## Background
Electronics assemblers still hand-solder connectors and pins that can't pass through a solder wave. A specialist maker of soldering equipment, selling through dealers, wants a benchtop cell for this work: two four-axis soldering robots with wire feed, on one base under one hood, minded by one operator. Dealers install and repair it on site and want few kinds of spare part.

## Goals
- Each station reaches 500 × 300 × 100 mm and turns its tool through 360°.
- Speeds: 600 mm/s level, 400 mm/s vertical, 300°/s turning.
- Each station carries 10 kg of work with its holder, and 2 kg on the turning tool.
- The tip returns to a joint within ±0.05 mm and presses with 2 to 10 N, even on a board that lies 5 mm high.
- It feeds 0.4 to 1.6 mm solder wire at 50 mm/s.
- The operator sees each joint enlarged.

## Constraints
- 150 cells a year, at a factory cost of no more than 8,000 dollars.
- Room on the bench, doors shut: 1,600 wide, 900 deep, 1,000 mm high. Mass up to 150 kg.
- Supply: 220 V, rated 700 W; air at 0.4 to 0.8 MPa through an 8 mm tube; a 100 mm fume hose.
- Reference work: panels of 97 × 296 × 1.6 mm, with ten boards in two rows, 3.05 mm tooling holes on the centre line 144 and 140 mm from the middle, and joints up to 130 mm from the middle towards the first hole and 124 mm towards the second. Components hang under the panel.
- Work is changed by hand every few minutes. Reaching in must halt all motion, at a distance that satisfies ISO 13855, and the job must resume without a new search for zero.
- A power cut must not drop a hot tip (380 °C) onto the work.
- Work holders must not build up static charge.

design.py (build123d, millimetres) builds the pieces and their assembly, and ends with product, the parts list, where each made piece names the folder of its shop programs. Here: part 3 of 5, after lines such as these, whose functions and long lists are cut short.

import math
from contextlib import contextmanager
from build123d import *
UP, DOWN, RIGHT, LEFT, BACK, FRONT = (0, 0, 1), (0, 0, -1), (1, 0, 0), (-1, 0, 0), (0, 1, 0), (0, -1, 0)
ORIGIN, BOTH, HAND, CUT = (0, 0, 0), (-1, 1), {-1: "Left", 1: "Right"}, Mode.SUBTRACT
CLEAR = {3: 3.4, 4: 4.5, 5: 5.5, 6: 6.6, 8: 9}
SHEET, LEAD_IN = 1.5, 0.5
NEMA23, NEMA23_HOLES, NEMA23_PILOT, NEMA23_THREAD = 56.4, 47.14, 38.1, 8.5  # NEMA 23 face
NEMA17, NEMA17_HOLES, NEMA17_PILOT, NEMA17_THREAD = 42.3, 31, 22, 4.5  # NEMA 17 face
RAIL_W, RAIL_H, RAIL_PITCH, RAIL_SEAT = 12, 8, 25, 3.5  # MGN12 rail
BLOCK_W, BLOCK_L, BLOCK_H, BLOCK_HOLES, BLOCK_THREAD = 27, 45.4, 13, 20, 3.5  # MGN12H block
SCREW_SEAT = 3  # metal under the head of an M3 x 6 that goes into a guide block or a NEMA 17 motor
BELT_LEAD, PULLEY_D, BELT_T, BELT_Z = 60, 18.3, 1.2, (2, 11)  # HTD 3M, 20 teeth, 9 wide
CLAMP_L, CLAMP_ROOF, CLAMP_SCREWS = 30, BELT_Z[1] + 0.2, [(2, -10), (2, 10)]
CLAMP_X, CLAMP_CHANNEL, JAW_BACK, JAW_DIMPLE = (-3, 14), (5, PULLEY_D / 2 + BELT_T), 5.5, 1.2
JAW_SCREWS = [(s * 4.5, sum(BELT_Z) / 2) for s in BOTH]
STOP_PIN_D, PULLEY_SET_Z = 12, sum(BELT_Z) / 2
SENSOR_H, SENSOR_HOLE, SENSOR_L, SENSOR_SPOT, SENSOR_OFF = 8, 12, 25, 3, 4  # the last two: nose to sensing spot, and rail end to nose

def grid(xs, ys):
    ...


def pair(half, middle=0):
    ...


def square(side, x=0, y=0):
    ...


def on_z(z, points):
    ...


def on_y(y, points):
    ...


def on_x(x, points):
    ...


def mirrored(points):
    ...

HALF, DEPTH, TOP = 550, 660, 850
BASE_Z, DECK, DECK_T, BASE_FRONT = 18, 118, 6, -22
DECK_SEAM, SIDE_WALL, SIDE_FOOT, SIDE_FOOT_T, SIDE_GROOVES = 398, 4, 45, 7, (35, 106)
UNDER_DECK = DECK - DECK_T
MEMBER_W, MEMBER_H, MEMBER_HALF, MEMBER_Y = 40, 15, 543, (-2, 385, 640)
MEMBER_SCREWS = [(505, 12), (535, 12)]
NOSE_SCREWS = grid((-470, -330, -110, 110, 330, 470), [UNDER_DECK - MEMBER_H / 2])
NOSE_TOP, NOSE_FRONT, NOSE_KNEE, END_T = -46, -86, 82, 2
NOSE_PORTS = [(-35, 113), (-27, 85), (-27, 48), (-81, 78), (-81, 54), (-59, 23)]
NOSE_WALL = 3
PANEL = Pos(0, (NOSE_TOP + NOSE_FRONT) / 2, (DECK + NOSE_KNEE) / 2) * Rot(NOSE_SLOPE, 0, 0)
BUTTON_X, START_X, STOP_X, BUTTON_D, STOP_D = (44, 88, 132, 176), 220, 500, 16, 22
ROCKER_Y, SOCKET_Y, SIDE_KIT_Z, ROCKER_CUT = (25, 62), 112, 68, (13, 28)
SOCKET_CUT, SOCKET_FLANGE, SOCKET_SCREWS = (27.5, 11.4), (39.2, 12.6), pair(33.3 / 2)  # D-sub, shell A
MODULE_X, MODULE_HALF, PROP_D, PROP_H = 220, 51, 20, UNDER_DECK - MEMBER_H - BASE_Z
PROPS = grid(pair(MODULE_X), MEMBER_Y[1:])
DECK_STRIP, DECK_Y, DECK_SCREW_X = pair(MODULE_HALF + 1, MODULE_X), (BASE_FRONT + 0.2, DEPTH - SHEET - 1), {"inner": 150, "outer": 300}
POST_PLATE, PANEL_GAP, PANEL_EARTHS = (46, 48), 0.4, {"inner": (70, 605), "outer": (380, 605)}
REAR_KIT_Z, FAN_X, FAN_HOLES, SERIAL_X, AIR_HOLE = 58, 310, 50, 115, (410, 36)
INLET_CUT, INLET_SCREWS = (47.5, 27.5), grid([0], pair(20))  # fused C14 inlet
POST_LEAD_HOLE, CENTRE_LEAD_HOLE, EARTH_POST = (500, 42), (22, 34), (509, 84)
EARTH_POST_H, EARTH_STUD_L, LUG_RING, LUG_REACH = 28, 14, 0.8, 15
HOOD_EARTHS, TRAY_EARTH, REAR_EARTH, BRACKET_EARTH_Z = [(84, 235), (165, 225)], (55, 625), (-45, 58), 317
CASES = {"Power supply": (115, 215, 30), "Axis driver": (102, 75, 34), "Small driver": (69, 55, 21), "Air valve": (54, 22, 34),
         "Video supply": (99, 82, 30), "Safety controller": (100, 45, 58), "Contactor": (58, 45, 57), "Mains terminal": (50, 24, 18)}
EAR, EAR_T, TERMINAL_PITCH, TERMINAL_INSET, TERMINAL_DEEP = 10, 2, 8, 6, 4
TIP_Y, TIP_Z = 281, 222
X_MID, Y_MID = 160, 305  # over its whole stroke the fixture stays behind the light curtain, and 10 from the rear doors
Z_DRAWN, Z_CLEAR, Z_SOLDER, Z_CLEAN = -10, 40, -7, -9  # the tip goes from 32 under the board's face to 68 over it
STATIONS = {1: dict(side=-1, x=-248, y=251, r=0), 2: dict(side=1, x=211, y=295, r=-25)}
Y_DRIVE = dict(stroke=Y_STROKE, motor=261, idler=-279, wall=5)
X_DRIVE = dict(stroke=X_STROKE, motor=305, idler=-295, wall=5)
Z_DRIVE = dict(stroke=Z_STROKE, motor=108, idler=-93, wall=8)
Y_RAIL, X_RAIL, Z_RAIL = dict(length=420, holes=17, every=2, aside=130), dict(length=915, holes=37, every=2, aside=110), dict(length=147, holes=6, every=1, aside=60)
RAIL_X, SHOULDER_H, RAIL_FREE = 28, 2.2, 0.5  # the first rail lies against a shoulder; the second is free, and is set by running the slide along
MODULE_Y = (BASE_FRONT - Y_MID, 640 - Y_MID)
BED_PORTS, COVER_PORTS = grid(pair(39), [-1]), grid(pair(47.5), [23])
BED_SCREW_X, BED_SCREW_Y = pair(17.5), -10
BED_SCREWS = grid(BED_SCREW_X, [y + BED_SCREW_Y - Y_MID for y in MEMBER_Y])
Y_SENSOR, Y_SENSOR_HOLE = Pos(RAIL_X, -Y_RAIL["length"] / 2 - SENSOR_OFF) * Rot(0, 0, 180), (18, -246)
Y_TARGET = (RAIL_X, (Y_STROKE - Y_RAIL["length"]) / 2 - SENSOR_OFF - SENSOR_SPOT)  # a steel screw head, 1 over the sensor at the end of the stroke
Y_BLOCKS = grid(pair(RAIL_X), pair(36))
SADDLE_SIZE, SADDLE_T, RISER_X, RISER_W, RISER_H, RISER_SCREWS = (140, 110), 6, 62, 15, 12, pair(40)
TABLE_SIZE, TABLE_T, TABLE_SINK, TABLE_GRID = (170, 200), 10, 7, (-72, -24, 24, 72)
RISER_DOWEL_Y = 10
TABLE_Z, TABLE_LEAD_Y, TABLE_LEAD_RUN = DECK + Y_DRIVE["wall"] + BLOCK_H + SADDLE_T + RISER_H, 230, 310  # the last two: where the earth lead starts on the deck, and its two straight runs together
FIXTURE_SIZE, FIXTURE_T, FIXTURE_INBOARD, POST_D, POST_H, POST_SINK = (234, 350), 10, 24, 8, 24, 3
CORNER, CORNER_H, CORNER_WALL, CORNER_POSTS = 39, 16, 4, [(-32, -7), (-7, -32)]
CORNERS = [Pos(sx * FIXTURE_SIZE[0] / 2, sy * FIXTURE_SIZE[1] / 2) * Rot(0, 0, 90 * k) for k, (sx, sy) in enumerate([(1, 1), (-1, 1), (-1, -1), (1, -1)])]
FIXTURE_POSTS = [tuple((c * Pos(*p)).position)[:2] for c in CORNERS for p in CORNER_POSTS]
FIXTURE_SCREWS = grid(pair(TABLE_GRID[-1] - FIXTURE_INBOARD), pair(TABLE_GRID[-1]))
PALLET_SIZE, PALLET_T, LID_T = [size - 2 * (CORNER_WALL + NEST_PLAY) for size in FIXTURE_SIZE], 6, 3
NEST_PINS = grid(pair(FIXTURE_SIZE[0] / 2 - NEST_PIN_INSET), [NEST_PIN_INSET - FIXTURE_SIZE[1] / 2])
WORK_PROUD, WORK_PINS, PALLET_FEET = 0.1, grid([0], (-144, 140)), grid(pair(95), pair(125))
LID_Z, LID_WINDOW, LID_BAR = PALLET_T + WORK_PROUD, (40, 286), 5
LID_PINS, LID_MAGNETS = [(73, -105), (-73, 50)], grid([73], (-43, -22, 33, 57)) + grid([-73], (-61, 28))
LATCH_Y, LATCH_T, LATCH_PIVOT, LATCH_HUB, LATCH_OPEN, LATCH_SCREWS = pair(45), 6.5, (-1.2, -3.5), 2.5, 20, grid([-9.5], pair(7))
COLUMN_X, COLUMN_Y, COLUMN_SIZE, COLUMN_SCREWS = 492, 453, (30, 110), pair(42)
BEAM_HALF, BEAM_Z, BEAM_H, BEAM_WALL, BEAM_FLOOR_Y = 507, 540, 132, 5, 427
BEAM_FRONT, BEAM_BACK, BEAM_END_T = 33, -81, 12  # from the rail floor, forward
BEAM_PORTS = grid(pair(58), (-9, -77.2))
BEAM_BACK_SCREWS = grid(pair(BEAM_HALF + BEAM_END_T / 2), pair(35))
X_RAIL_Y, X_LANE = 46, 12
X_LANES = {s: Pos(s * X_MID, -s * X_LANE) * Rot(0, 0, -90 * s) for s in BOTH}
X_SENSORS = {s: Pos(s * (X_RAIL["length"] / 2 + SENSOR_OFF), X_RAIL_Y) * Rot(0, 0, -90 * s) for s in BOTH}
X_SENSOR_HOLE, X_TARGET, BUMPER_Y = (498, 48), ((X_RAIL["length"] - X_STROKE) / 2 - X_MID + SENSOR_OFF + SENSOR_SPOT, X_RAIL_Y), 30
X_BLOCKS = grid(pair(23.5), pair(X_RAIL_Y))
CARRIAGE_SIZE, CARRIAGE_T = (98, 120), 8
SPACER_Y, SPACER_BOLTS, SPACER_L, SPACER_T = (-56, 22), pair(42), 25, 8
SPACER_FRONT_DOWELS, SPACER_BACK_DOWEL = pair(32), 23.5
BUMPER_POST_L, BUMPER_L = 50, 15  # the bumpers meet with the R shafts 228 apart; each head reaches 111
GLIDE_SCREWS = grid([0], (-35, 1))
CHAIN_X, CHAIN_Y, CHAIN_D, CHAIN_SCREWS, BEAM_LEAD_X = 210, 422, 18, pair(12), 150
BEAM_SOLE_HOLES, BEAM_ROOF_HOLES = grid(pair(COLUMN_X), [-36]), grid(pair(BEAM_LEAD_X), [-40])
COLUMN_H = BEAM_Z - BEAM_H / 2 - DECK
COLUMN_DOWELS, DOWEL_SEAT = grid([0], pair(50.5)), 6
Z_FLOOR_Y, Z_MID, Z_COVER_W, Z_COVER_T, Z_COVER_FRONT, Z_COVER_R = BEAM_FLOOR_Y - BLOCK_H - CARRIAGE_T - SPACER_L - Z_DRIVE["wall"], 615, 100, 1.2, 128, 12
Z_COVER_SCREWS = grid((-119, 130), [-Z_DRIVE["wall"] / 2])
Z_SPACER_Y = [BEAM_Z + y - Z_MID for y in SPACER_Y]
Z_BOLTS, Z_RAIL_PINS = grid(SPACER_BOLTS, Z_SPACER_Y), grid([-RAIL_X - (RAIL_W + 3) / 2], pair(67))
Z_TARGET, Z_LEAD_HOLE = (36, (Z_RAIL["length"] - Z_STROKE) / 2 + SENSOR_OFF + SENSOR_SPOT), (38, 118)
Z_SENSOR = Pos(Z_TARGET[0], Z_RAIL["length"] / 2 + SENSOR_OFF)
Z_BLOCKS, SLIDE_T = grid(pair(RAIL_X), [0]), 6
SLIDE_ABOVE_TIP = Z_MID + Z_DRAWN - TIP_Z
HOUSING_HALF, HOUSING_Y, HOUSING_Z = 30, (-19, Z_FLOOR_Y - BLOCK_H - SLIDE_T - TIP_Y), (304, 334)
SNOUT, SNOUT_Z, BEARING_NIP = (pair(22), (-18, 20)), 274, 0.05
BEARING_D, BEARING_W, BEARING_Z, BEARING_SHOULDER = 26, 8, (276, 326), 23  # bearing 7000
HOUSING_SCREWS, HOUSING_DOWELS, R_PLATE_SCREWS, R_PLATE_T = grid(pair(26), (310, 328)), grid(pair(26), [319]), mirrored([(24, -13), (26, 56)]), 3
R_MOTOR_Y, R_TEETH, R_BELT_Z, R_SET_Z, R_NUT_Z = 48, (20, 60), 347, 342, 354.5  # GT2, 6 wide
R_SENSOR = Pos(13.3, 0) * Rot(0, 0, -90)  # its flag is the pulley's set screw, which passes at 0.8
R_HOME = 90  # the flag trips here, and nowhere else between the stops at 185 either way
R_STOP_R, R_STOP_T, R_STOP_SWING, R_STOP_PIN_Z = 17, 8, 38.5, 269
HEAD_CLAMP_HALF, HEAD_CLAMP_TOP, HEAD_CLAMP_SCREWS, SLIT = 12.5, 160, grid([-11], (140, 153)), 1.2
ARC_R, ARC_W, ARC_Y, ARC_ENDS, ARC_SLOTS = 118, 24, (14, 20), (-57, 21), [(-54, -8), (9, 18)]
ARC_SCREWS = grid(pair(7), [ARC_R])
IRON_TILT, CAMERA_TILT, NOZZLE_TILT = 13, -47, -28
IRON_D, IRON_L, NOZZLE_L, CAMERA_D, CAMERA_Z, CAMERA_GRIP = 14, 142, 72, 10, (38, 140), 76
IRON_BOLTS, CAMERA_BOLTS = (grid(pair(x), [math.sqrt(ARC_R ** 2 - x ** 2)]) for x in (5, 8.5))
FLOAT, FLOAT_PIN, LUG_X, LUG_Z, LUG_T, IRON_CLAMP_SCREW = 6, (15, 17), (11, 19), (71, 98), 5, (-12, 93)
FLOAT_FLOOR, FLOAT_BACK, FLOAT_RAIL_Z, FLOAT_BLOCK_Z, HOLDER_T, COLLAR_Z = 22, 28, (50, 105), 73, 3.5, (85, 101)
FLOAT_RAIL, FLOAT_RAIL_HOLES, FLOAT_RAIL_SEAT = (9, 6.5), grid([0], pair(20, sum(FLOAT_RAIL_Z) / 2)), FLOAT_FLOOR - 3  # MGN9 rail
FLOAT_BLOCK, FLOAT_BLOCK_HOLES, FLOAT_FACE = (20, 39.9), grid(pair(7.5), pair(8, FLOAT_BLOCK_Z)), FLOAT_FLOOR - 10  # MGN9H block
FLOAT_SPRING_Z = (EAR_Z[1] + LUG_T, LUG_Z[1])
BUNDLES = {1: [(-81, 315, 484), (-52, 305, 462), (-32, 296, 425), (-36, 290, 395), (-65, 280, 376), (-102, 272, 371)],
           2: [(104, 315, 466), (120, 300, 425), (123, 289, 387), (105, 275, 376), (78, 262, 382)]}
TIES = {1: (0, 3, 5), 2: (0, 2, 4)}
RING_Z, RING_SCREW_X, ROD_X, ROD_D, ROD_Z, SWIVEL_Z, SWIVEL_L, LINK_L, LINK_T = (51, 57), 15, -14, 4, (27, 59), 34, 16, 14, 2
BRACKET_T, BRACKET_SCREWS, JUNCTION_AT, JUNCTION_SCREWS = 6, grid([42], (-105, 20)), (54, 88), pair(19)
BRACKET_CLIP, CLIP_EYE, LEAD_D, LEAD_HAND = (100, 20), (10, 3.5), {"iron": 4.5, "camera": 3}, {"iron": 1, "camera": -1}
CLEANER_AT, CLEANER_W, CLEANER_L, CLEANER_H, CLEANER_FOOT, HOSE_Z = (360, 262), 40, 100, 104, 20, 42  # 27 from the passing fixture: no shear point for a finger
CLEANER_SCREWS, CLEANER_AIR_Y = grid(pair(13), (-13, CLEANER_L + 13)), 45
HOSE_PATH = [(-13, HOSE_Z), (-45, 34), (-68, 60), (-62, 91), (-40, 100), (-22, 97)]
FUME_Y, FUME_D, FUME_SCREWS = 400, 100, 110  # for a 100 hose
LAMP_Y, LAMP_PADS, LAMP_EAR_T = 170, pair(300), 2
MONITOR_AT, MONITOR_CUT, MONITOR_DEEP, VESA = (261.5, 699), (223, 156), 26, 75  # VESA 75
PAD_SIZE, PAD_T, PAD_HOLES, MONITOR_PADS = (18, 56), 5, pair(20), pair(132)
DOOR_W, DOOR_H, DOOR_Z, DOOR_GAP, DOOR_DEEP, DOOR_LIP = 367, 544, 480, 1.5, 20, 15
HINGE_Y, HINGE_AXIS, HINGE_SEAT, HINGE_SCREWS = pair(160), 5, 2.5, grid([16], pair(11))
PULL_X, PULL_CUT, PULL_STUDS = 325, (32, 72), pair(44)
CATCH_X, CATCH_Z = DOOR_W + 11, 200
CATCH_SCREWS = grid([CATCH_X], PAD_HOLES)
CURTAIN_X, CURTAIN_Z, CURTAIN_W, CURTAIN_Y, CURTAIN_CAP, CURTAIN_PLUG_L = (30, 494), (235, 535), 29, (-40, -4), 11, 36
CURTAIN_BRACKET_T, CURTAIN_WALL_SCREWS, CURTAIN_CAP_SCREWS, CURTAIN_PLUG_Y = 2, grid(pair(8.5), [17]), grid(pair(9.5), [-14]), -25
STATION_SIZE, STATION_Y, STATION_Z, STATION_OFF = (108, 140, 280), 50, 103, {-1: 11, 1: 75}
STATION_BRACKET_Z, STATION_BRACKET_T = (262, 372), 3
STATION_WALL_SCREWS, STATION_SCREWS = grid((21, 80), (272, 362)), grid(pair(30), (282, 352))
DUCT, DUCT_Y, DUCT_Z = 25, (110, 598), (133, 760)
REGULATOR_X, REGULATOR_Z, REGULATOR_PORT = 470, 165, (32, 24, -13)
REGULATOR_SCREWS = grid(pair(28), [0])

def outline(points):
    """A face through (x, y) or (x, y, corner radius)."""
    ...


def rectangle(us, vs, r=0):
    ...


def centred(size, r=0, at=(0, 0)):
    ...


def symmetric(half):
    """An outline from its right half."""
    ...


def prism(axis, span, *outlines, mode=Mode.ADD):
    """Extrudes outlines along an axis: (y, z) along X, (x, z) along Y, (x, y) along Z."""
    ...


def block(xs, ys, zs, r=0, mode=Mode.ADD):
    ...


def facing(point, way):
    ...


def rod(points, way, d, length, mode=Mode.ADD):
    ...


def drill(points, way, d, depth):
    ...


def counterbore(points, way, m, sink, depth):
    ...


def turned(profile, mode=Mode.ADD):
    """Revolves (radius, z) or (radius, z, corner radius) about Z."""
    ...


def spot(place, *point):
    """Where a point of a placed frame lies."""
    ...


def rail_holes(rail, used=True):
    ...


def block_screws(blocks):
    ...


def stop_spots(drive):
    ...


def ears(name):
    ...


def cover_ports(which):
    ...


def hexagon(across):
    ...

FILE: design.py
def make_jointed_hose():
    path = Edge.make_spline([Vector(0, y, z - HOSE_Z) for y, z in HOSE_PATH])
    beads = [path.position_at(k / 10) for k in range(11)]
    with BuildPart() as part:
        rod([(0, -7, 0)], FRONT, 8, 4)
        for a, b in zip(beads, beads[1:]):
            with Locations(facing(a, b - a)):
                Cone(5, 3.6, (b - a).length, align=(Align.CENTER, Align.CENTER, Align.MIN))
        with Locations(*[facing(b, RIGHT) for b in beads]):
            Sphere(5.9)
        rod([beads[-1]], BACK, 8, 6.5)
        passage = [Vector(0, -7, 0), *beads, beads[-1] + Vector(0, 6.5, 0)]
        with Locations(*[facing(b, RIGHT) for b in beads]):
            Sphere(2.8, mode=CUT)
        for a, b in zip(passage, passage[1:]):
            drill([a], b - a, 4, (b - a).length)
    return part.part


def make_hose_nozzle():
    with BuildPart() as part:
        turned([(1, 0), (5.5, 0), (5.5, 5), (2, 15), (1, 15)])
    return part.part


# ================================================================ bought: electrics and fittings
def make_cased_unit(name):
    """A unit for the tray: a case with two ears and a terminal strip along its rear edge; drivers have cooling ribs."""
    (length, width, height), reach = CASES[name], ears(name)[1]
    last = 3 if length > 7 * TERMINAL_PITCH else 2
    with BuildPart() as part:
        block(pair(length / 2), pair(width / 2), (0, height), 1)
        block(*[pair(far + EAR / 2 if far else min(width / 2 - 2, 20)) for far in reach], (0, EAR_T), 2)
        drill(on_z(0, ears(name)), UP, CLEAR[4], EAR_T)
        prism("Z", (height - TERMINAL_DEEP, height), *[centred((6, 6), 0, (k * TERMINAL_PITCH, width / 2 - TERMINAL_INSET)) for k in range(-last, last + 1)], mode=CUT)
        if width > 50:
            prism("Z", (height - 3, height), *[centred((length - 16, 3), 0, (0, 6 + 7 * k - width / 2)) for k in range(5)], mode=CUT)
    return part.part


def make_push_button():
    with BuildPart() as part:
        turned([(0, -22), (BUTTON_D / 2, -22), (BUTTON_D / 2, 0), (10, 0), (10, 1), (8.5, 2), (7, 2), (7, 1), (6, 1), (6, 2.5), (3.5, 2.5), (3, 2), (0, 2)])
    return part.part


def make_stop_switch():
    with BuildPart() as part:
        turned([(0, -25), (STOP_D / 2, -25), (STOP_D / 2, 0), (15, 0), (15, 8, 2), (0, 8)])
    return part.part


def make_stop_mushroom():
    with BuildPart() as part:
        turned([(0, 8), (11, 8), (11, 11), (17, 12), (17, 22, 3), (13.5, 22.5), (13, 21.5), (12, 21.5), (11.5, 23), (7.5, 23), (7.5, 22), (0, 22)])
    return part.part


def make_rocker_switch():
    with BuildPart() as part:
        prism("Z", (-20, 0), centred([size - 0.2 for size in ROCKER_CUT], 2.5))
        prism("Z", (0, 2), centred((16, 31), 1))
        prism("X", pair(5.5), [(-12, 2), (12, 2), (12, 3), (0, 4), (-12, 8)])
        for s in BOTH:
            prism("X", pair(3), [(s * 13.8, -SIDE_WALL), (s * 14.5, -SIDE_WALL), (s * 13.8, -SIDE_WALL - 6)])  # catches
            block(pair(7), (s * 12, s * 13), (-16, -1), mode=CUT)
    return part.part


def d_shell(more=0):
    return symmetric([(11 + more, -4 - more, 2 + more), (12.5 + more, 4 + more, 2 + more)])


def make_d_socket():
    with BuildPart() as part:
        prism("Z", (-14, 0), centred([size - 0.6 for size in SOCKET_CUT], 2.5))
        prism("Z", (0, 1), centred(SOCKET_FLANGE, 1))
        prism("Z", (1, 6), d_shell())
        drill(on_z(0, grid(SOCKET_SCREWS, [0])), UP, 3.2, 1)
    return part.part


def make_jack_post():
    with BuildPart() as part:
        prism("Z", (0, 5), hexagon(5))
        rod([ORIGIN], DOWN, 3, 5)
        drill([(0, 0, 5)], DOWN, 3, 4)
    return part.part


def make_pendant_plug():
    with BuildPart() as part:
        prism("Z", (1.5, 6), d_shell(0.5))
        prism("Z", (1.5, 6), d_shell(0.05), mode=CUT)
        prism("Z", (6, 9), centred(SOCKET_FLANGE, 1))
        prism("Y", pair(7.5), symmetric([(13, 8), (13, 22, 3), (7, 34, 2), (6, 40)]))
        drill(on_z(6, grid(SOCKET_SCREWS, [0])), UP, 3.2, 3)
    return part.part


def make_mains_inlet():
    with BuildPart() as part:
        prism("Z", (-50, 0), centred([size - 0.6 for size in INLET_CUT], 2))
        prism("Z", (0, 3), symmetric([(5, -25, 3), (29, -16, 3), (29, 16, 3), (5, 25, 3)]))
        prism("Z", (-14, 3), [(-20, -8), (4, -8), (4, 3), (-1, 8), (-15, 8), (-20, 3)], mode=CUT)  # IEC 60320 C14
        prism("Z", (-14, 0), *[centred((2, 4), 0, at) for at in ((-15, -2), (-8, 2), (-1, -2))])
        block((9, 20), pair(11), (3, 4), 1)  # fuse drawer
        drill(on_z(0, INLET_SCREWS), UP, CLEAR[3], 3)
    return part.part


def make_fan():
    with BuildPart() as part:
        prism("Z", (0, 15), centred((60, 60), 4))
        ring_room = outline(centred((57, 57), 28.5))
        extrude(ring_room, amount=15, dir=UP, mode=CUT)
        rod([(0, 0, 1)], UP, 24, 14)
        with Locations((0, 0, 8)), PolarLocations(20, 7):
            Box(18, 12, 1, rotation=(40, 0, 0))
        drill(on_z(0, square(FAN_HOLES)), UP, 4, 15)
    return part.part


def make_foot():
    with BuildPart() as part:
        turned([(0, SHEET - BASE_Z), (15, SHEET - BASE_Z, 2), (19, 0), (4, 0), (4, 10), (0, 10)])
    return part.part


def make_air_regulator():
    """Filter bowl, body, knob and gauge on a wall plate at y = 0; the shop's air comes in on the right, and two tubes leave on the left."""
    x, y, z = REGULATOR_PORT
    with BuildPart() as part:
        prism("Y", (0, 2), centred((70, 20), 3))
        block(pair(20), (2, 44), (-30, 5), 4)
        rod([(0, y, 5)], UP, 28, 30)
        rod([(0, y, -30)], DOWN, 32, 55)
        rod([(0, y, -85)], DOWN, 10, 12)
        rod([(0, 44, z)], BACK, 34, 18)
        rod([(0, y, z)], RIGHT, 14, x)
        drill([(x, y, z)], LEFT, 8, 11)
        prism("X", (-x, 0), centred((14, 22), 6, (y, z)))
        drill(on_x(-x, grid([y], pair(4, z))), RIGHT, 6, 11)
        drill(on_y(0, REGULATOR_SCREWS), BACK, CLEAR[4], 2)
    return part.part


def make_monitor():
    """y = 0 is the back of the fascia; the bezel stands in the cut-out."""
    with BuildPart() as part:
        prism("Y", (0, MONITOR_DEEP), centred((230, 164), 4))
        prism("Y", (-SHEET, 0), centred([size - 1.5 for size in MONITOR_CUT], 1))
        prism("Y", (-SHEET, 1.5), centred((198, 126), 0, (0, 3)), mode=CUT)
        prism("Y", (-SHEET - 0.8, -SHEET), *[centred((10, 3), 0, (x, -69)) for x in range(16, 81, 16)])
        drill(on_y(MONITOR_DEEP, square(VESA)), FRONT, 4, 8)
    return part.part


def make_work_light():
    """z = 0 is the face of its two weld pads"""
    with BuildPart() as part:
        prism("X", pair(LAMP_PADS[1] - PAD_SIZE[0] / 2), symmetric([(15, 0), (15, -14, 8)]))
        prism("Z", (-LAMP_EAR_T, 0), *[centred(PAD_SIZE, 3, (x, 0)) for x in LAMP_PADS])
        drill(on_z(0, grid(LAMP_PADS, PAD_HOLES)), DOWN, CLEAR[4], LAMP_EAR_T)
    return part.part


def make_fume_spigot():
    """Takes the hose of the shop's fume extractor"""
    with BuildPart() as part:
        block(*[pair(FUME_SCREWS / 2 + 10)] * 2, (0, SHEET), 8)
        rod([ORIGIN], UP, FUME_D - 1, 40)
        drill([ORIGIN], UP, FUME_D - 3, 40)
        drill(on_z(0, square(FUME_SCREWS)), UP, CLEAR[4], SHEET)
    return part.part


def make_pane(width, height, t, r=0):
    """A screen or front panel of a bought unit."""
    with BuildPart() as part:
        prism("Z", (0, t), centred((width, height), r))
    return part.part


def make_curtain_bar():
    """Its lens looks toward +x."""
    x, (front, back) = CURTAIN_W / 2, CURTAIN_Y
    y = (back - front) / 2
    with BuildPart() as part:
        prism("Z", CURTAIN_Z, [(-x, -y, 3), (x, -y, 3), (x, -10), (x - 2, -10), (x - 2, 10), (x, 10), (x, y, 3), (-x, y, 3), (-x, 3), (2 - x, 3), (2 - x, -3), (-x, -3)])
        prism("Z", CURTAIN_Z, *[centred((1, 1), 0, at) for at in grid(pair(8), pair(y))], mode=CUT)
    return part.part


def make_curtain_cap():
    with BuildPart() as part:
        block(pair(CURTAIN_W / 2), CURTAIN_Y, (-CURTAIN_CAP, 0), 3)
        drill(on_z(0, CURTAIN_CAP_SCREWS), DOWN, 3, 8)
    return part.part


def make_curtain_plug():
    with BuildPart() as part:
        turned([(0, 0), (6.5, 0), (6.5, 10), (5.5, 10), (6.5, 13), (6, 24), (4, 27), (3.5, CURTAIN_PLUG_L), (0, CURTAIN_PLUG_L)])
    return part.part


def make_controller_case():
    """The front is y = 0."""
    width, deep, height = STATION_SIZE
    with BuildPart() as part:
        prism("Y", (0, deep), rectangle(pair(width / 2), (0, height), 3))
        prism("Y", (0, 2), centred((width - 5, height - 5), 1, (0, height / 2)), mode=CUT)
        drill([(x, deep, z - STATION_Z) for x, z in STATION_SCREWS], FRONT, 4, 8)
        for s in BOTH:
            prism("X", (s * width / 2, s * (width / 2 - 1)), *[centred((3, 22), 0, (y, 35)) for y in range(45, 101, 7)], mode=CUT)  # vents
            rod(on_x(s * width / 2, grid((15, deep - 15), (10, height - 10))), (s, 0, 0), 5, 1.2)
    return part.part


def make_pendant():
    """y is up from the underside of its loop, z outward from its back."""
    with BuildPart() as part:
        prism("Z", (0, 30), symmetric([(39, -200, 12), (39, -108, 30), (50, -88, 20), (50, -19, 14)]))
        fillet(part.edges().group_by(Axis.Z)[-1] + part.edges().group_by(Axis.Z)[0], 5)
        prism("Z", (8, 19), [(-38, -21), (-26, -21), (-19, 0, 3), (19, 0, 3), (26, -21), (38, -21), (27, 8, 7), (-27, 8, 7)])
        prism("Z", (29, 30), centred((76, 50), 0, (0, -57)), centred((62, 92), 3, (0, -143)), mode=CUT)
        block(pair(16), (-222, -199), (0.5, 15), 3)
    return part.part


def make_pendant_keypad():
    with BuildPart() as part:
        prism("Z", (0, 0.8), centred((62, 92), 3))
        prism("Z", (0.8, 2), *[centred((11, 9), 0, at) for at in grid((-21, -7, 7, 21), range(-36, 37, 12))])
    return part.part


def hinge_leaf(side, knuckles):
    """One leaf of a die-cast hinge; the leaves meet face to face at 180 degrees."""
    block((side * (HINGE_AXIS + 0.3), side * 24), pair(20), (0, HINGE_AXIS), 2)
    for start, end in knuckles:
        rod([(0, start, HINGE_AXIS)], BACK, 2 * HINGE_AXIS - 0.6, end - start)
        block((0, side * 8), (start, end), (0.6, HINGE_AXIS))
    screws = [(side * x, y, HINGE_AXIS) for x, y in HINGE_SCREWS]
    counterbore(screws, DOWN, 4, HINGE_AXIS - HINGE_SEAT, HINGE_AXIS)


def make_frame_leaf():
    with BuildPart() as part:
        hinge_leaf(-1, [(-18, -8), (8, 18)])
        rod([(0, -8, HINGE_AXIS)], BACK, 4, 16)
    return part.part


def make_door_leaf():
    with BuildPart() as part:
        hinge_leaf(1, [(-7.9, 7.9)])
        drill([(0, -8, HINGE_AXIS)], BACK, 4.1, 16)
    return part.part


def make_door_pull():
    with BuildPart() as part:
        prism("Z", (0, 2.5), centred((40, 100), 3))
        prism("Z", (-14, 0), centred([size - 0.6 for size in PULL_CUT], 2))
        prism("Z", (-12.5, 2.5), centred((27, 67), 2), mode=CUT)
        rod(on_z(0, grid([0], PULL_STUDS)), DOWN, 4, 5.5)
    return part.part


def make_door_switch():
    """On the inside of the frame; the shut door's flange lies on its magnet."""
    seat = -SHEET - PAD_T
    with BuildPart() as part:
        block(pair(9, CATCH_X), pair(27), (seat - 3.5, seat), 2)
        block(pair(9, CATCH_X), pair(13), (-DOOR_DEEP, seat))
        block((DOOR_W - 12, CATCH_X + 9), pair(13), (-DOOR_DEEP - 8, -DOOR_DEEP))
        drill(on_z(seat, CATCH_SCREWS), DOWN, CLEAR[4], 3.5)
    return part.part


def make_duct(length):
    """Slotted wiring duct with its lid, along z, its back toward x."""
    with BuildPart() as part:
        prism("Z", (0, length), centred((DUCT, DUCT)))
        prism("Z", (0, length), centred((DUCT - 2.4, DUCT - 2.4)), mode=CUT)
        prism("Y", pair(DUCT), *[centred((13, 7), 0, (0, z)) for z in range(12, length - 8, 16)], mode=CUT)
    return part.part


# ================================================================ assembly: each copy is placed in the order in which it is fitted
# Set screws, and all screws and studs that move or carry a drive, go in with medium thread locker.
PLACES, BODIES, ORDER = {}, {"frame": []}, []
JOINS, JOINTS, STOPS, COUPLES, FOLLOWERS, DRIVES, SPRINGS, TOOLS, LOADS, FLOWS, CABLES = ([] for _ in range(11))


class Site:
    """A frame on one body, and the list of steps by which copies are fitted there."""

    def __init__(self, body="frame", frame=Location(), steps=ORDER):
        self.body, self.frame, self.steps = body, frame, steps

    def at(self, place=Location(), body=None):
        return Site(body or self.body, self.frame * place, self.steps)

    def point(self, *point):
        return [round(v, 3) for v in spot(self.frame, *(point or ORIGIN))]

    def way(self, way):
        return [round(a - b, 6) for a, b in zip(spot(self.frame, *way), spot(self.frame, *ORIGIN))]

    def on(self, *point):
        return [self.body, self.point(*point)]

    def place(self, piece, place=Location()):
        PLACES.setdefault(piece, []).append(self.frame * place)
        copy = f"{piece}-{len(PLACES[piece])}"
        BODIES.setdefault(self.body, []).append(copy)
        return copy

    def step(self, copies, way=UP, travel=30):
        self.steps.append({"put": copies, "from": self.way(way), "travel": travel} if self.steps else {"put": copies})
        return copies

    def put(self, piece, place=Location(), way=UP, travel=30):
        return self.step([self.place(piece, place)], way, travel)[0]

    def put_all(self, piece, places, way=UP, travel=30):
        return self.step([self.place(piece, place) for place in places], way, travel)

    def fit(self, piece, points, way=UP, travel=12):
        """Round parts whose own z is the way they come from."""
        return self.put_all(piece, [facing(p, way) for p in points], way, travel)

    def screw(self, piece, points, way=UP):
        return self.fit(piece, points, way, float(piece.split("x")[-1]) + 1)

    def go_on(self, *moves):
        """The last step's way out goes on by these moves."""
        last = self.steps[-1]
        last["path"] = [[round(v * last["travel"], 3) for v in last["from"]], *map(list, moves)]
        del last["from"], last["travel"]

    def wind(self, piece, place=Location(), how="wound"):
        copy = self.place(piece, place)
        self.steps.append({"put": [copy], "in_place": how})
        return copy

    @contextmanager
    def bench(self, name, way=UP, travel=30):
        """What is put on the bench is built aside, and then fitted as one."""
        steps = []
        yield Site(self.body, self.frame, steps)
        ORDER.append({"group": name, "steps": steps})
        self.step(["@" + name], way, travel)

    def joint(self, name, kind, moves, at=ORIGIN, axis=UP, **more):
        JOINTS.append({"name": name, "type": kind, "on": self.body, "moves": moves, "at": self.point(*at), "axis": self.way(axis), **more})


def join(how, host, *others):
    JOINS.extend([other, host, how] for other in others)


def fit_rails(site, axis, rail, places, blocks, body):
    """Each rail comes with its blocks on it; blocks are (body, place on the rail)."""
    riders = []
    for place in places:
        track = site.at(place)
        riders += track.step([track.place(f"{axis} rail")] + [track.at(body=f"{body} {n}").place("Guide block", Pos(0, y)) for n, y in blocks], travel=40)[1:]
    covered = [y for y in rail_holes(rail) if any(abs(y - at) < BLOCK_L / 2 + 4 for n, at in blocks)]
    for holes in ([y for y in rail_holes(rail) if y not in covered], covered):
        site.screw("Cap screw M3x8", [spot(place, 0, y, RAIL_SEAT) for place in places for y in holes])
    site.steps[-1]["aside"] = {rider: site.at(places[0]).way((0, rail["aside"], 0)) for rider in riders}


def fit_sensor(site, place, piece="Home sensor"):
    site.put(piece, place, travel=12)
    site.screw("Cap screw M3x12", [spot(place, 0, SENSOR_HOLE, SENSOR_H)])


def fit_socket(site):
    site.put("D socket")
    site.fit("Jack post", on_z(1, grid(SOCKET_SCREWS, [0])))


def fit_belt_drive(site, axis, drive, motor, speed, drawn, body):
    """Motor, pulley, idler, stop pins, belt and belt clamp of one linear axis."""
    rotor, idler = f"{axis} rotor", f"{axis} idler"
    with site.at(Pos(0, drive["motor"])).bench(f"{axis} motor", DOWN, 24) as bench:
        face, turning = Pos(0, 0, -drive["wall"]), bench.at(body=rotor)
        unit = bench.step([bench.place(motor, face), turning.place(motor + " rotor", face)])
        pulley = turning.put("Drive pulley")
        turning.fit("Set screw M4x4", [(7.5, 0, PULLEY_SET_Z)], RIGHT)
    site.screw("Button screw M4x12", on_z(0, square(NEMA23_HOLES, 0, drive["motor"])))
    far = site.at(Pos(0, drive["idler"]))
    _, wheel = far.step([far.place("Idler hub"), far.at(body=idler).place("Idler wheel")], travel=14)
    far.screw("Button screw M4x14", [(0, 0, 10)])
    pins = site.fit("Stop pin", on_z(0, stop_spots(drive)))
    belt = far.wind(f"{axis[0]} belt")  # an endless belt: it is laid on slack, and tensioned by shifting the motor
    site.joint(rotor, "hinge", rotor, (0, drive["motor"], 0))
    far.joint(idler, "hinge", idler, (0, 0, 6))
    # 1.2 N m holding and 0.6 at speed, on a pitch radius of 9.55; ramps of 2 m/s2 take 39 N with 12 kg and 15 N of drag
    DRIVES.append({"joint": axis, "by": unit, "rated": 63, "peak": 125, "speed": speed, "brake": motor == "Brake motor"})
    # The jaw is screwed tight while the slack belt is lifted clear of the rails.
    with site.at(Pos(0, drawn), body).bench(f"{axis} belt clamp", travel=14) as bench:
        clamp = bench.put("Belt clamp")
        bench.put("Belt jaw", way=DOWN, travel=12)
        bench.fit("Cone screw", on_x(JAW_BACK + JAW_DIMPLE, JAW_SCREWS), LEFT)
    ends = [end - drawn for end in pair(drive["stroke"] / 2)]
    site.joint(axis, "slide", body, (0, drawn, RAIL_H), BACK, range=ends)
    STOPS.extend({"joint": axis, "at": end, "between": [clamp, pin]} for end, pin in zip(ends, pins))
    COUPLES.append({"follows": rotor, "drive": axis, "ratio": 360 / BELT_LEAD, "between": [pulley, clamp], "belt": belt})
    COUPLES.append({"follows": idler, "drive": rotor, "between": [wheel, pulley], "belt": belt})


def side_wall(side, y, z):
    """A place on the outside of a side wall: y up, z outward."""
    return Plane((side * HALF, y, z), x_dir=(0, side, 0), z_dir=(side, 0, 0)).location


def rear_wall(x, y, z):
    return Plane((x, y, z), x_dir=LEFT, z_dir=BACK).location


def base_earth(side):
    return Plane((side * EARTH_POST[0], EARTH_POST[1], UNDER_DECK), x_dir=(-side, 0, 0), z_dir=DOWN).location


def post_earth(side):
    return Plane((side * EARTH_POST[0], EARTH_POST[1], DECK + EARTH_POST_H), x_dir=BACK, z_dir=UP).location


def panel_earth(side, at):
    return Plane((side * at[0], at[1], UNDER_DECK), x_dir=FRONT, z_dir=DOWN).location


def table_earths(side, y):
    """The two ends of a table's earth lead: on the deck, and in a free thread under the table."""
    x = side * (MODULE_X + TABLE_GRID[-1])
    return (Plane((x, TABLE_LEAD_Y, DECK), x_dir=BACK, z_dir=UP).location,
            Plane((x, y + TABLE_GRID[-1], TABLE_Z), x_dir=BACK, z_dir=DOWN).location)


def hood_earth(side, at):
    return Plane((side * (HALF - SHEET), *at), x_dir=DOWN, z_dir=(-side, 0, 0)).location


def controller_x(side):
    return side * (HALF + STATION_OFF[side] + STATION_SIZE[0] / 2)


def bracket_earth(side):
    return Plane((controller_x(side), STATION_Y + STATION_SIZE[1] + STATION_BRACKET_T, BRACKET_EARTH_Z), x_dir=DOWN, z_dir=BACK).location


def fit_earth_lug(site, m, *way_out):
    site.put("Earth lug", travel=10)
    site.go_on(*way_out)
    site.fit(f"Nut M{m}", [(0, 0, LUG_RING)], travel=10)


def fit_earth_stud(site, sheet, t, *way_out):
    """A clinch stud on a spot that is masked from paint."""
    join("press", sheet, site.put("Earth stud", Pos(0, 0, -t), DOWN, 12))
    fit_earth_lug(site, 4, *way_out)


def turned_over(side):
    return Rot(0, 90 - 90 * side, 0)


UPRIGHT = Rot(90, 0, 0)
TRAY_LUG, REAR_LUG = Plane((*TRAY_EARTH, BASE_Z), x_dir=FRONT, z_dir=UP).location, Plane(*on_y(DEPTH, [REAR_EARTH]), x_dir=LEFT, z_dir=FRONT).location
CELL = Site()
BEAM = CELL.at(Pos(0, BEAM_FLOOR_Y, BEAM_Z) * UPRIGHT)


def build_base():
    left, right = CELL.step([CELL.place("Left side profile"), CELL.place("Right side profile")])
    CELL.step([CELL.place(f"{which} member", Pos(0, y)) for which, y in zip(("Front", "Middle", "Rear"), MEMBER_Y)], DOWN)
    CELL.screw("Flat screw M5x16", [(x, row + y, DECK) for row in MEMBER_Y for x, y in mirrored(MEMBER_SCREWS)])
    CELL.put_all("Prop", [Pos(x, y, BASE_Z) for x, y in PROPS], DOWN)
    CELL.screw("Flat screw M5x25", on_z(UNDER_DECK, PROPS))
    with CELL.bench("nose", FRONT) as bench:
        bench.put("Nose profile")
        panel = bench.at(PANEL)
        panel.fit("Red button", on_z(0, mirrored(grid(BUTTON_X, [0]))), travel=25)
        panel.fit("Green button", on_z(0, mirrored([(START_X, 0)])), travel=25)
        for x in pair(STOP_X):
            panel.step([panel.place("Stop switch", Pos(x, 0)), panel.place("Stop mushroom", Pos(x, 0))])
        panel.fit("Button nut", on_z(-NOSE_WALL, mirrored(grid((*BUTTON_X, START_X), [0]))), DOWN, 19.5)
        panel.go_on((0, 0, -15), (0, 45, 0))
        panel.fit("Stop nut", on_z(-NOSE_WALL, mirrored([(STOP_X, 0)])), DOWN, 22.5)
        bench.put_all("Nose end plate", [Pos(-HALF + END_T / 2, 0)], LEFT)
        bench.put_all("Nose end plate", [Pos(HALF - END_T / 2, 0)], RIGHT)
        for s in BOTH:
            bench.screw("Button screw M3x8", on_x(s * HALF, NOSE_PORTS), (s, 0, 0))
    CELL.screw("Cap screw M5x50", on_y(MEMBER_Y[0] + MEMBER_W / 2, NOSE_SCREWS), BACK)
    join("snap", left, *CELL.put_all("Rocker switch", [side_wall(-1, y, SIDE_KIT_Z) for y in ROCKER_Y], LEFT))
    join("press", CELL.put("Post plate"), *CELL.fit("Grommet", on_z(DECK, mirrored([CENTRE_LEAD_HOLE]))))
    for s, profile in zip(BOTH, (left, right)):
        socket = CELL.at(side_wall(s, SOCKET_Y, SIDE_KIT_Z))
        fit_socket(socket)
        socket.put("Pendant plug")
        socket.screw("Button screw M3x6", on_z(9, grid(SOCKET_SCREWS, [0])))
        CELL.put("Deck strip", Pos(s * MODULE_X, Y_MID))
        CELL.put(f"{HAND[s]} inner panel")
        join("press", CELL.put(f"{HAND[s]} outer panel"), *CELL.fit("Grommet", [(s * CLEANER_AT[0], CLEANER_AT[1] + CLEANER_AIR_Y, DECK)]))
        for at in PANEL_EARTHS.values():
            under = CELL.at(panel_earth(s, at))
            under.put("Earth lug", travel=10)
            under.screw("Button screw M4x6", [(0, 0, LUG_RING)])
        CELL.screw("Flat screw M5x16", [(s * x, y + BED_SCREW_Y, DECK) for x, y in grid(DECK_SCREW_X.values(), MEMBER_Y[1:])])
        join("press", profile, *CELL.fit("Grommet", [(s * POST_LEAD_HOLE[0], POST_LEAD_HOLE[1], DECK)]))
        join("press", profile, *CELL.fit("Harness grommet", [(s * COLUMN_X, COLUMN_Y, UNDER_DECK)], DOWN))
        CELL.fit("Earth post", [(s * EARTH_POST[0], EARTH_POST[1], DECK)], travel=16)
        fit_earth_lug(CELL.at(base_earth(s)), 5, (-s * 80, 0, 0), (0, 0, -150))

def build_y_module(n, side, y):
    site, drawn = CELL.at(Pos(side * MODULE_X, Y_MID, DECK + Y_DRIVE["wall"])), y - Y_MID
    deck_lug, table_lug = table_earths(side, y)
    CELL.at(deck_lug).put("Earth lug", travel=10)
    CELL.at(deck_lug).screw("Button screw M4x6", [(0, 0, LUG_RING)])
    bed = site.put("Y bed")
    site.screw("Button screw M4x20", on_z(0, BED_SCREWS))
    fit_rails(site, "Y", Y_RAIL, [Pos(x, 0) for x in pair(RAIL_X)], [(n, drawn + v) for u, v in Y_BLOCKS if u > 0], "table")
    fit_sensor(site, Y_SENSOR)
    join("press", bed, *site.fit("Sensor grommet", on_z(0, [Y_SENSOR_HOLE])))
    fit_belt_drive(site, f"Y{n}", Y_DRIVE, "Axis motor", 600, drawn, f"table {n}")
    table, top = site.at(Pos(0, drawn), f"table {n}"), BLOCK_H + SADDLE_T
    with table.bench(f"saddle {n}") as bench:
        bench.put("Y saddle", Pos(0, 0, BLOCK_H))
        bench.screw("Cap screw M4x6", on_z(BLOCK_H, [Y_TARGET]), DOWN)
    table.screw("Cap screw M3x6", on_z(BLOCK_H + SCREW_SEAT, block_screws(Y_BLOCKS)))
    table.screw("Cap screw M3x8", on_z(BLOCK_H + SCREW_SEAT, CLAMP_SCREWS))
    with site.bench(f"Y cover {n}", travel=35) as bench:
        bench.put("Y cover")
        for end, s in zip(MODULE_Y, BOTH):
            bench.put("Y end plate", Pos(0, end + s * END_T / 2), (0, s, 0))
            bench.screw("Button screw M3x8", on_y(end + s * END_T, COVER_PORTS), (0, s, 0))
    for end, s in zip(MODULE_Y, BOTH):
        site.screw("Button screw M3x8", on_y(end + s * END_T, BED_PORTS), (0, s, 0))
    for s in BOTH:
        with table.at(Pos(s * RISER_X, 0, top) * Rot(0, 0, 90 - 90 * s)).bench(f"{HAND[s].lower()} riser {n}") as bench:
            join("press", bench.put("Table riser"), bench.put("Riser dowel", Pos(0, RISER_DOWEL_Y, RISER_H / 2 - 10)))
    with table.bench(f"table plate {n}") as bench:
        plate = bench.put("Table plate", Pos(0, 0, top + RISER_H))
        under = Site(table.body, table_lug, bench.steps)
        under.put("Earth lug", travel=10)
        under.screw("Button screw M4x6", [(0, 0, LUG_RING)])
    fixture = table.at(Pos(0, 0, top + RISER_H + TABLE_T))
    fixture.screw("Cap screw M4x20", on_z(-TABLE_SINK, grid(pair(RISER_X), RISER_SCREWS)))
    TOOLS.append({"on": plate, "at": fixture.point(), "payload_kg": 10})
    LOADS.append({"on": [plate], "newtons": 98})
    build_fixture(n, fixture.at(Pos(-side * FIXTURE_INBOARD, 0)))


def build_fixture(n, site):
    nest, opened = FIXTURE_T + POST_H + CORNER_H - PALLET_T, {f"Z{n}": Z_CLEAR}
    with site.bench(f"fixture {n}") as bench:
        bench.put("Fixture base")
        bench.fit("Fixture post", on_z(FIXTURE_T, FIXTURE_POSTS))
        corners = bench.put_all("Corner block", [Pos(0, 0, FIXTURE_T + POST_H) * corner for corner in CORNERS])
        bench.screw("Cap screw M4x40", on_z(POST_SINK, FIXTURE_POSTS), DOWN)
        for corner, pin in zip(corners[2:], bench.fit("Nest pin", on_z(nest, NEST_PINS))):
            join("press", corner, pin)
    site.screw("Cap screw M4x16", on_z(FIXTURE_T, FIXTURE_SCREWS))
    with site.at(Pos(0, 0, nest)).bench(f"pallet {n}") as bench:
        pallet, top = bench.put("Pallet"), bench.at(Pos(0, 0, LID_Z), f"pallet lid {n}")
        join("press", pallet, *bench.fit("Lid pin", on_z(0, LID_PINS)), *bench.fit("Small dowel", on_z(0, WORK_PINS)))
        join("glue", pallet, *bench.fit("Lid magnet", on_z(PALLET_T - LID_T, LID_MAGNETS)))
        bench.fit("Pallet foot", on_z(0, PALLET_FEET), DOWN)
        work = bench.put("Circuit panel", Pos(0, 0, LID_Z))
        with top.bench(top.body) as aside:
            lid = aside.put("Pallet lid")
            join("glue", lid, *aside.fit("Lid magnet", on_z(0, LID_MAGNETS)))
        for k, (turn, y) in enumerate(grid((0, 180), LATCH_Y)):
            edge, name = bench.at(Rot(0, 0, turn) * Pos(PALLET_SIZE[0] / 2, y)), f"pallet latch {n}{'abcd'[k]}"
            base, hook = edge.step([edge.place("Latch base"), edge.at(body=name).place("Pallet latch")], RIGHT)
            edge.screw("Cap screw M3x12", on_z(-LATCH_T, LATCH_SCREWS), DOWN)
            edge.joint(name, "hinge", name, *on_y(0, [LATCH_PIVOT]), BACK, range=[0, LATCH_OPEN], holds_by=[base, hook])
            STOPS.extend([{"joint": name, "at": 0, "between": [hook, pallet]}, {"joint": name, "at": LATCH_OPEN, "between": [hook, base]}])
            opened[name] = LATCH_OPEN
        bench.joint(top.body, "slide", top.body, (*LID_PINS[0], LID_Z), range=[0, 20], comes_out=True, holds_by="hand", after=opened)
        STOPS.append({"joint": top.body, "at": 0, "between": [lid, work]})
    join("rests", pallet, work)
    for corner in corners:
        join("rests", corner, pallet)


def build_gantry():
    bolts = grid(pair(COLUMN_X), [COLUMN_Y + y for y in COLUMN_SCREWS])
    for x in pair(COLUMN_X):
        with CELL.at(Pos(x, COLUMN_Y, DECK)).bench(f"column at {x}") as bench:
            join("press", bench.put("Column"), *bench.fit("Dowel", on_z(DOWEL_SEAT, COLUMN_DOWELS), DOWN), *bench.fit("Dowel", on_z(COLUMN_H - DOWEL_SEAT, COLUMN_DOWELS)))
    CELL.screw("Cap screw M6x20", on_z(UNDER_DECK, bolts), DOWN)
    beam = BEAM.put("X beam", way=BACK)
    join("press", beam, *BEAM.fit("Sensor grommet", on_z(0, mirrored([X_SENSOR_HOLE]))),
         *BEAM.fit("Harness grommet", on_y(BEAM_H / 2, BEAM_ROOF_HOLES) + on_y(BEAM_WALL - BEAM_H / 2, BEAM_SOLE_HOLES), BACK))
    CELL.screw("Cap screw M6x20", on_z(BEAM_Z - BEAM_H / 2 + BEAM_WALL, bolts))
    blocks = [(n, station["x"] + u) for n, station in STATIONS.items() for u, v in X_BLOCKS if v > 0]
    fit_rails(BEAM, "X", X_RAIL, [Pos(0, y) * Rot(0, 0, -90) for y in pair(X_RAIL_Y)], blocks, "carriage")
    for n, station in STATIONS.items():
        fit_belt_drive(BEAM.at(X_LANES[station["side"]]), f"X{n}", X_DRIVE, "Axis motor", 600, station["side"] * station["x"] - X_MID, f"carriage {n}")
    for n, station in STATIONS.items():
        side, x, seat = station["side"], station["x"], BLOCK_H + SCREW_SEAT
        fit_sensor(BEAM, X_SENSORS[side])
        carriage = BEAM.at(body=f"carriage {n}")
        with carriage.bench(f"X carriage {n}", travel=40) as bench:
            bench.put("X carriage", Pos(x, 0, BLOCK_H))
            bench.screw("Cap screw M4x6", [(x + side * X_TARGET[0], X_TARGET[1], BLOCK_H)], DOWN)
            for piece, out in (("Bumper post", 0), ("Bumper", BUMPER_POST_L)):
                bench.fit(piece, [(x - side * (CARRIAGE_SIZE[0] / 2 + out), BUMPER_Y, BLOCK_H + CARRIAGE_T / 2)], (-side, 0, 0))
        carriage.at(Pos(x, 0)).screw("Cap screw M3x6", on_z(seat, block_screws(X_BLOCKS)))
        carriage.at(X_LANES[side] * Pos(0, side * x - X_MID)).screw("Cap screw M3x8", on_z(seat, CLAMP_SCREWS))
    for s in BOTH:
        BEAM.put("Beam end plate", Pos(s * (BEAM_HALF + BEAM_END_T / 2), 0), (s, 0, 0))
        BEAM.screw("Button screw M4x20", on_x(s * (BEAM_HALF + BEAM_END_T), BEAM_PORTS), (s, 0, 0))
    with BEAM.bench("beam cover") as bench:
        bench.put("Lower beam cover")
        bench.put("Glide pad", Pos(0, 0, BEAM_FRONT - 2.5), DOWN)
        bench.screw("Button screw M4x10", on_z(BEAM_FRONT, GLIDE_SCREWS))
    BEAM.put("Upper beam cover")
    for s in BOTH:
        BEAM.screw("Cap screw M3x20", on_x(s * (BEAM_HALF + BEAM_END_T), cover_ports("lower") + cover_ports("upper")), (s, 0, 0))
    BEAM.put("Beam back cover", Pos(0, 0, BEAM_BACK), DOWN)
    BEAM.screw("Button screw M4x8", on_z(BEAM_BACK - SHEET, BEAM_BACK_SCREWS), DOWN)
    roof = CELL.at(Pos(0, CHAIN_Y, BEAM_Z + BEAM_H / 2))
    roof.put_all("Chain socket", [Pos(x, 0) for x in pair(CHAIN_X)])
    roof.screw("Cap screw M4x12", on_z(7.5, mirrored([(CHAIN_X + x, 0) for x in CHAIN_SCREWS])))


def z_unit(n):
    return CELL.at(Pos(STATIONS[n]["x"], Z_FLOOR_Y, Z_MID) * UPRIGHT, f"carriage {n}")


def z_slide(n):
    return CELL.at(Pos(STATIONS[n]["x"], TIP_Y, TIP_Z), f"slide {n}")


def clip_place(side, hand):
    """On a Z unit: behind the feeder's bracket, or behind the Z plate on the far side."""
    (x, y), deep = (BRACKET_CLIP, BRACKET_T) if hand == side else (BRACKET_SCREWS[1], 0)
    return Pos(hand * x, y, -Z_DRIVE["wall"] - deep) * Rot(0, 180, 0)


def bundle(n):
    """A site at each point of a head's tied leads, with z along them; the lower ones rise and sink with the slide."""
    spots = [Vector(STATIONS[n]["x"] + x, y, z) for x, y, z in BUNDLES[n]]
    ways = [after - before for before, after in zip([spots[0] + Vector(UP) * 40] + spots, spots[1:] + spots[-1:])]
    return [CELL.at(Plane(p, x_dir=way.cross(Vector(BACK)), z_dir=way).location, f"carriage {n}" if p.Z > 450 else f"slide {n}") for p, way in zip(spots, ways)]


def build_z_unit(n, side, r):
    site, back = z_unit(n), -Z_DRIVE["wall"]
    with site.bench(f"Z plate {n}", travel=70) as bench:
        floor = bench.put("Z plate")
        join("press", floor, *bench.fit("Z plate grommet", on_z(back, mirrored([Z_LEAD_HOLE])), DOWN), *bench.fit("Small dowel", on_z(back + SHOULDER_H, Z_RAIL_PINS)))
        for which, y, turn, pressed in zip(("lower", "upper"), Z_SPACER_Y, (0, 180), (0, 1)):
            with bench.at(Pos(0, y, back - SPACER_L) * Rot(0, 0, turn)).bench(f"{which} spacer {n}", DOWN) as aside:
                spacer, dowels = aside.put("Carriage spacer"), aside.fit("Dowel", on_z(SPACER_L - DOWEL_SEAT, grid(SPACER_FRONT_DOWELS, [0])))
                join("press", spacer, *dowels, *aside.fit("Dowel", [(SPACER_BACK_DOWEL, 0, DOWEL_SEAT)], DOWN))
            join("press", floor, dowels[pressed])
        bench.put("Feeder bracket", Pos(0, 0, back - BRACKET_T / 2) * turned_over(side), DOWN)
        behind = bench.at(Pos(0, 0, back - BRACKET_T))
        behind.screw("Button screw M4x12", [(side * u, v, 0) for u, v in BRACKET_SCREWS], DOWN)
        junction = behind.at(Pos(side * JUNCTION_AT[0], JUNCTION_AT[1]) * Rot(0, 180, 0))
        junction.put("Head junction")
        junction.screw("Button screw M4x10", on_z(5, grid([0], JUNCTION_SCREWS)))
        for lead, hand in LEAD_HAND.items():
            clip = bench.at(clip_place(side, hand))
            clip.put(f"{lead.capitalize()} lead clip", travel=12)
            clip.screw("Button screw M4x8", [(0, 0, 2)])
        build_feeder(n, side, bench.at(Pos(0, 0, back)))
    site.screw("Cap screw M4x35", on_z(-4.5, Z_BOLTS))
    fit_rails(site, "Z", Z_RAIL, [Pos(u, 0) for u in pair(RAIL_X)], [(n, Z_DRAWN)], "slide")
    fit_sensor(site, Z_SENSOR)
    fit_belt_drive(site, f"Z{n}", Z_DRIVE, "Brake motor", 400, Z_DRAWN, f"slide {n}")
    plate, seat = Pos(0, Z_FLOOR_Y - TIP_Y, SLIDE_ABOVE_TIP) * UPRIGHT, BLOCK_H + SCREW_SEAT
    with z_slide(n).bench(f"R unit {n}", FRONT, 20) as bench:
        build_r_axis(n, bench, r)
        slide = bench.at(plate)
        slide.put("Z slide", Pos(0, 0, BLOCK_H), DOWN)
        bench.screw("Cap screw M4x12", on_y(HOUSING_Y[1] + SLIDE_T, HOUSING_SCREWS), BACK)
        slide.screw("Cap screw M4x6", on_z(BLOCK_H, [Z_TARGET]), DOWN)
    z_slide(n).at(plate).screw("Cap screw M3x6", on_z(seat, block_screws(Z_BLOCKS)))
    z_slide(n).at(plate).screw("Cap screw M3x8", on_z(seat, CLAMP_SCREWS))
    with site.bench(f"Z cover {n}", travel=140) as bench:
        join("weld", bench.put("Z cover"), bench.put("Z cover top", way=BACK))  # TIG, ground flush
    for s in BOTH:
        site.screw("Button screw M3x6", on_x(s * Z_COVER_W / 2, Z_COVER_SCREWS), (s, 0, 0))
    for k in TIES[n]:
        bundle(n)[k].wind("Cable tie", how="tied")


def build_r_axis(n, site, r):
    head, rotor, high = site.at(Rot(0, 0, r), f"head {n}"), f"R{n} rotor", HOUSING_Z[1]
    join("press", site.put("R housing"), *site.fit("Dowel", on_y(HOUSING_Y[1] - DOWEL_SEAT, HOUSING_DOWELS), BACK))
    for z in BEARING_Z:
        site.step([site.place("Bearing outer ring", Pos(0, 0, z)), head.place("Bearing inner ring", Pos(0, 0, z))])
        if z == BEARING_Z[0]:
            site.step([site.place("Outer spacer", Pos(0, 0, z + BEARING_W)), head.place("Inner spacer", Pos(0, 0, z + BEARING_W))])
    with site.bench(f"R drive {n}", travel=12) as bench:
        bench.put("R motor plate", Pos(0, 0, high + R_PLATE_T))
        fit_sensor(bench, Pos(0, 0, high + R_PLATE_T) * R_SENSOR, "R home sensor")
    site.screw("Cap screw M3x8", on_z(high + R_PLATE_T, R_PLATE_SCREWS))
    seat = site.at(Pos(0, R_MOTOR_Y) * Rot(0, 0, 90 * STATIONS[n]["side"]))
    turning = seat.at(body=rotor)
    unit = seat.step([seat.place("Small motor", Pos(0, 0, high)), turning.place("Small motor rotor", Pos(0, 0, high))], DOWN, 56)
    seat.screw("Cap screw M3x6", on_z(high + R_PLATE_T, square(NEMA17_HOLES)))
    small = turning.put("R motor pulley")
    turning.fit("Set screw M3x4", [(6, 0, R_SET_Z)], RIGHT, 6)
    spindle, stop = head.at(Rot(0, 0, 180 - R_HOME)), f"R{n} stop ring"
    with spindle.bench(f"R shaft {n}", DOWN, 90) as bench:
        shaft, (pin,) = bench.put("R shaft"), bench.fit("Small dowel", [(-0.5, 0, R_STOP_PIN_Z)], LEFT)
        join("press", shaft, pin)
    large = spindle.put("R shaft pulley")
    spindle.fit("Shaft nut", [(0, 0, R_NUT_Z)])
    spindle.fit("Set screw M4x8", [(-12.5, 0, R_SET_Z)], LEFT, 7)
    dog = site.at(body=stop).put("R stop ring", way=DOWN, travel=145)
    pegs = site.fit("Shoulder screw", on_z(SNOUT_Z, grid(pair(R_STOP_R), [0])), DOWN, 20)
    site.joint(stop, "hinge", stop, (0, 0, SNOUT_Z), range=list(pair(R_STOP_SWING)))
    STOPS.extend({"joint": stop, "at": end, "between": [dog, pegs[0]]} for end in pair(R_STOP_SWING))
    FOLLOWERS.append({"joint": stop, "between": [dog, pin], "pushed": True})
    belt = site.wind("R belt")  # laid on slack, and tensioned by shifting the motor
    site.joint(f"R{n}", "hinge", head.body, (0, 0, BEARING_Z[1]), range=[-180 - r, 180 - r])
    seat.joint(rotor, "hinge", rotor, (0, 0, high))
    COUPLES.append({"follows": rotor, "drive": f"R{n}", "between": [small, large], "belt": belt})
    DRIVES.append({"joint": f"R{n}", "by": unit, "rated": 0.85, "peak": 1.2, "speed": 300})  # 0.4 N m holding, 3 to 1
    with head.bench(f"soldering head {n}", DOWN) as bench:
        join("clamp", shaft, build_head(n, bench))


IRON, CAMERA, NOZZLE = (Rot(0, tilt, 0) for tilt in (IRON_TILT, CAMERA_TILT, NOZZLE_TILT))


def build_head(n, site):
    clamp = site.put("Shaft clamp")
    site.screw("Cap screw M4x20", on_x(HEAD_CLAMP_HALF - 4, HEAD_CLAMP_SCREWS), RIGHT)
    site.put("Arc bracket", way=BACK)
    site.screw("Cap screw M4x12", on_y(8, ARC_SCREWS), FRONT)
    with site.at(IRON).bench(f"iron slide {n}", DOWN, 40) as bench:
        build_iron(n, bench)
    site.at(IRON).fit("Nut M4", on_y(ARC_Y[0], IRON_BOLTS), FRONT, 3)
    site.at(IRON).screw("Cap screw M4x20", on_y(FLOAT_BACK, IRON_BOLTS), BACK)
    camera = site.at(CAMERA)
    camera.put("Camera holder", way=FRONT)
    camera.screw("Cap screw M4x16", on_y(8, CAMERA_BOLTS), FRONT)
    camera.fit("Nut M4", on_y(ARC_Y[1], CAMERA_BOLTS), BACK)
    camera.put("Camera", travel=100)
    camera.fit("Thumb screw", [(0, 0.02 - CAMERA_D / 2, CAMERA_GRIP)], FRONT)
    return clamp


def build_iron(n, site):
    iron, name = site.at(body=f"iron {n}"), f"tip float {n}"
    bracket = site.put("Iron bracket")
    _, rider = site.step([site.place("Float rail"), iron.place("Float block")], FRONT)
    for hole in reversed(FLOAT_RAIL_HOLES):
        site.screw("Cap screw M3x8", on_y(FLOAT_RAIL_SEAT, [hole]), FRONT)
    site.steps[-1]["aside"] = {rider: site.way((0, 0, 10))}
    holder = iron.put("Iron holder", way=FRONT)
    iron.screw("Cap screw M3x6", on_y(FLOAT_FACE - HOLDER_T, FLOAT_BLOCK_HOLES), FRONT)
    spring = site.put("Float spring", Pos(*FLOAT_PIN, FLOAT_SPRING_Z[0]), RIGHT, 12)
    SPRINGS.append({"copy": spring, "from": iron.on(*FLOAT_PIN, FLOAT_SPRING_Z[0]), "to": site.on(*FLOAT_PIN, FLOAT_SPRING_Z[1])})
    join("press", bracket, site.put("Float pin", Pos(*FLOAT_PIN, LUG_Z[0]), travel=56))
    handle, tip = iron.step([iron.place("Soldering iron"), iron.place("Iron tip")], travel=130)
    iron.screw("Cap screw M3x16", on_x(8, [IRON_CLAMP_SCREW]), RIGHT)
    ring_z = sum(RING_Z) / 2
    join("clamp", handle, holder, iron.put("Nozzle ring", way=DOWN, travel=60))
    iron.screw("Cap screw M3x10", [(RING_SCREW_X, -4.5, ring_z)], FRONT)
    iron.put("Nozzle rod", Pos(ROD_X, 0), DOWN)
    iron.screw("Set screw M3x4", [(ROD_X - ROD_D / 2 - 4, 0, ring_z)], LEFT)
    # the link reaches from the post on the rod to the post on the nozzle's axis
    lean = NOZZLE_TILT - IRON_TILT
    aim, first = Vector(spot(Rot(0, lean, 0), *UP)), Vector(ROD_X, 0, SWIVEL_Z)
    second = aim * (aim.dot(first) + math.sqrt(LINK_L ** 2 - aim.cross(first).length ** 2))
    iron.put("Swivel post", Pos(first) * UPRIGHT, DOWN, 12)
    iron.put("Nozzle link", Plane(first - Vector(0, SWIVEL_L / 2), x_dir=second - first, z_dir=FRONT).location, FRONT)
    iron.put("Swivel post", Pos(second) * Rot(0, lean, 0) * UPRIGHT, BACK)
    iron.screw("Cap screw M3x6", [(p.X, -SWIVEL_L / 2 - LINK_T, p.Z) for p in (first, second)], FRONT)
    iron.put("Wire nozzle", Rot(0, lean, 0), tuple(aim), 45)
    iron.screw("Set screw M3x6", [(p.X, SWIVEL_L / 2, p.Z) for p in (first, second)], BACK)
    site.joint(name, "slide", iron.body, (0, FLOAT_RAIL_SEAT, FLOAT_BLOCK_Z), range=[0, FLOAT])
    STOPS.extend({"joint": name, "at": end, "between": [holder, bracket]} for end in (0, FLOAT))
    TOOLS.append({"on": tip, "at": iron.point(), "payload_kg": 2})
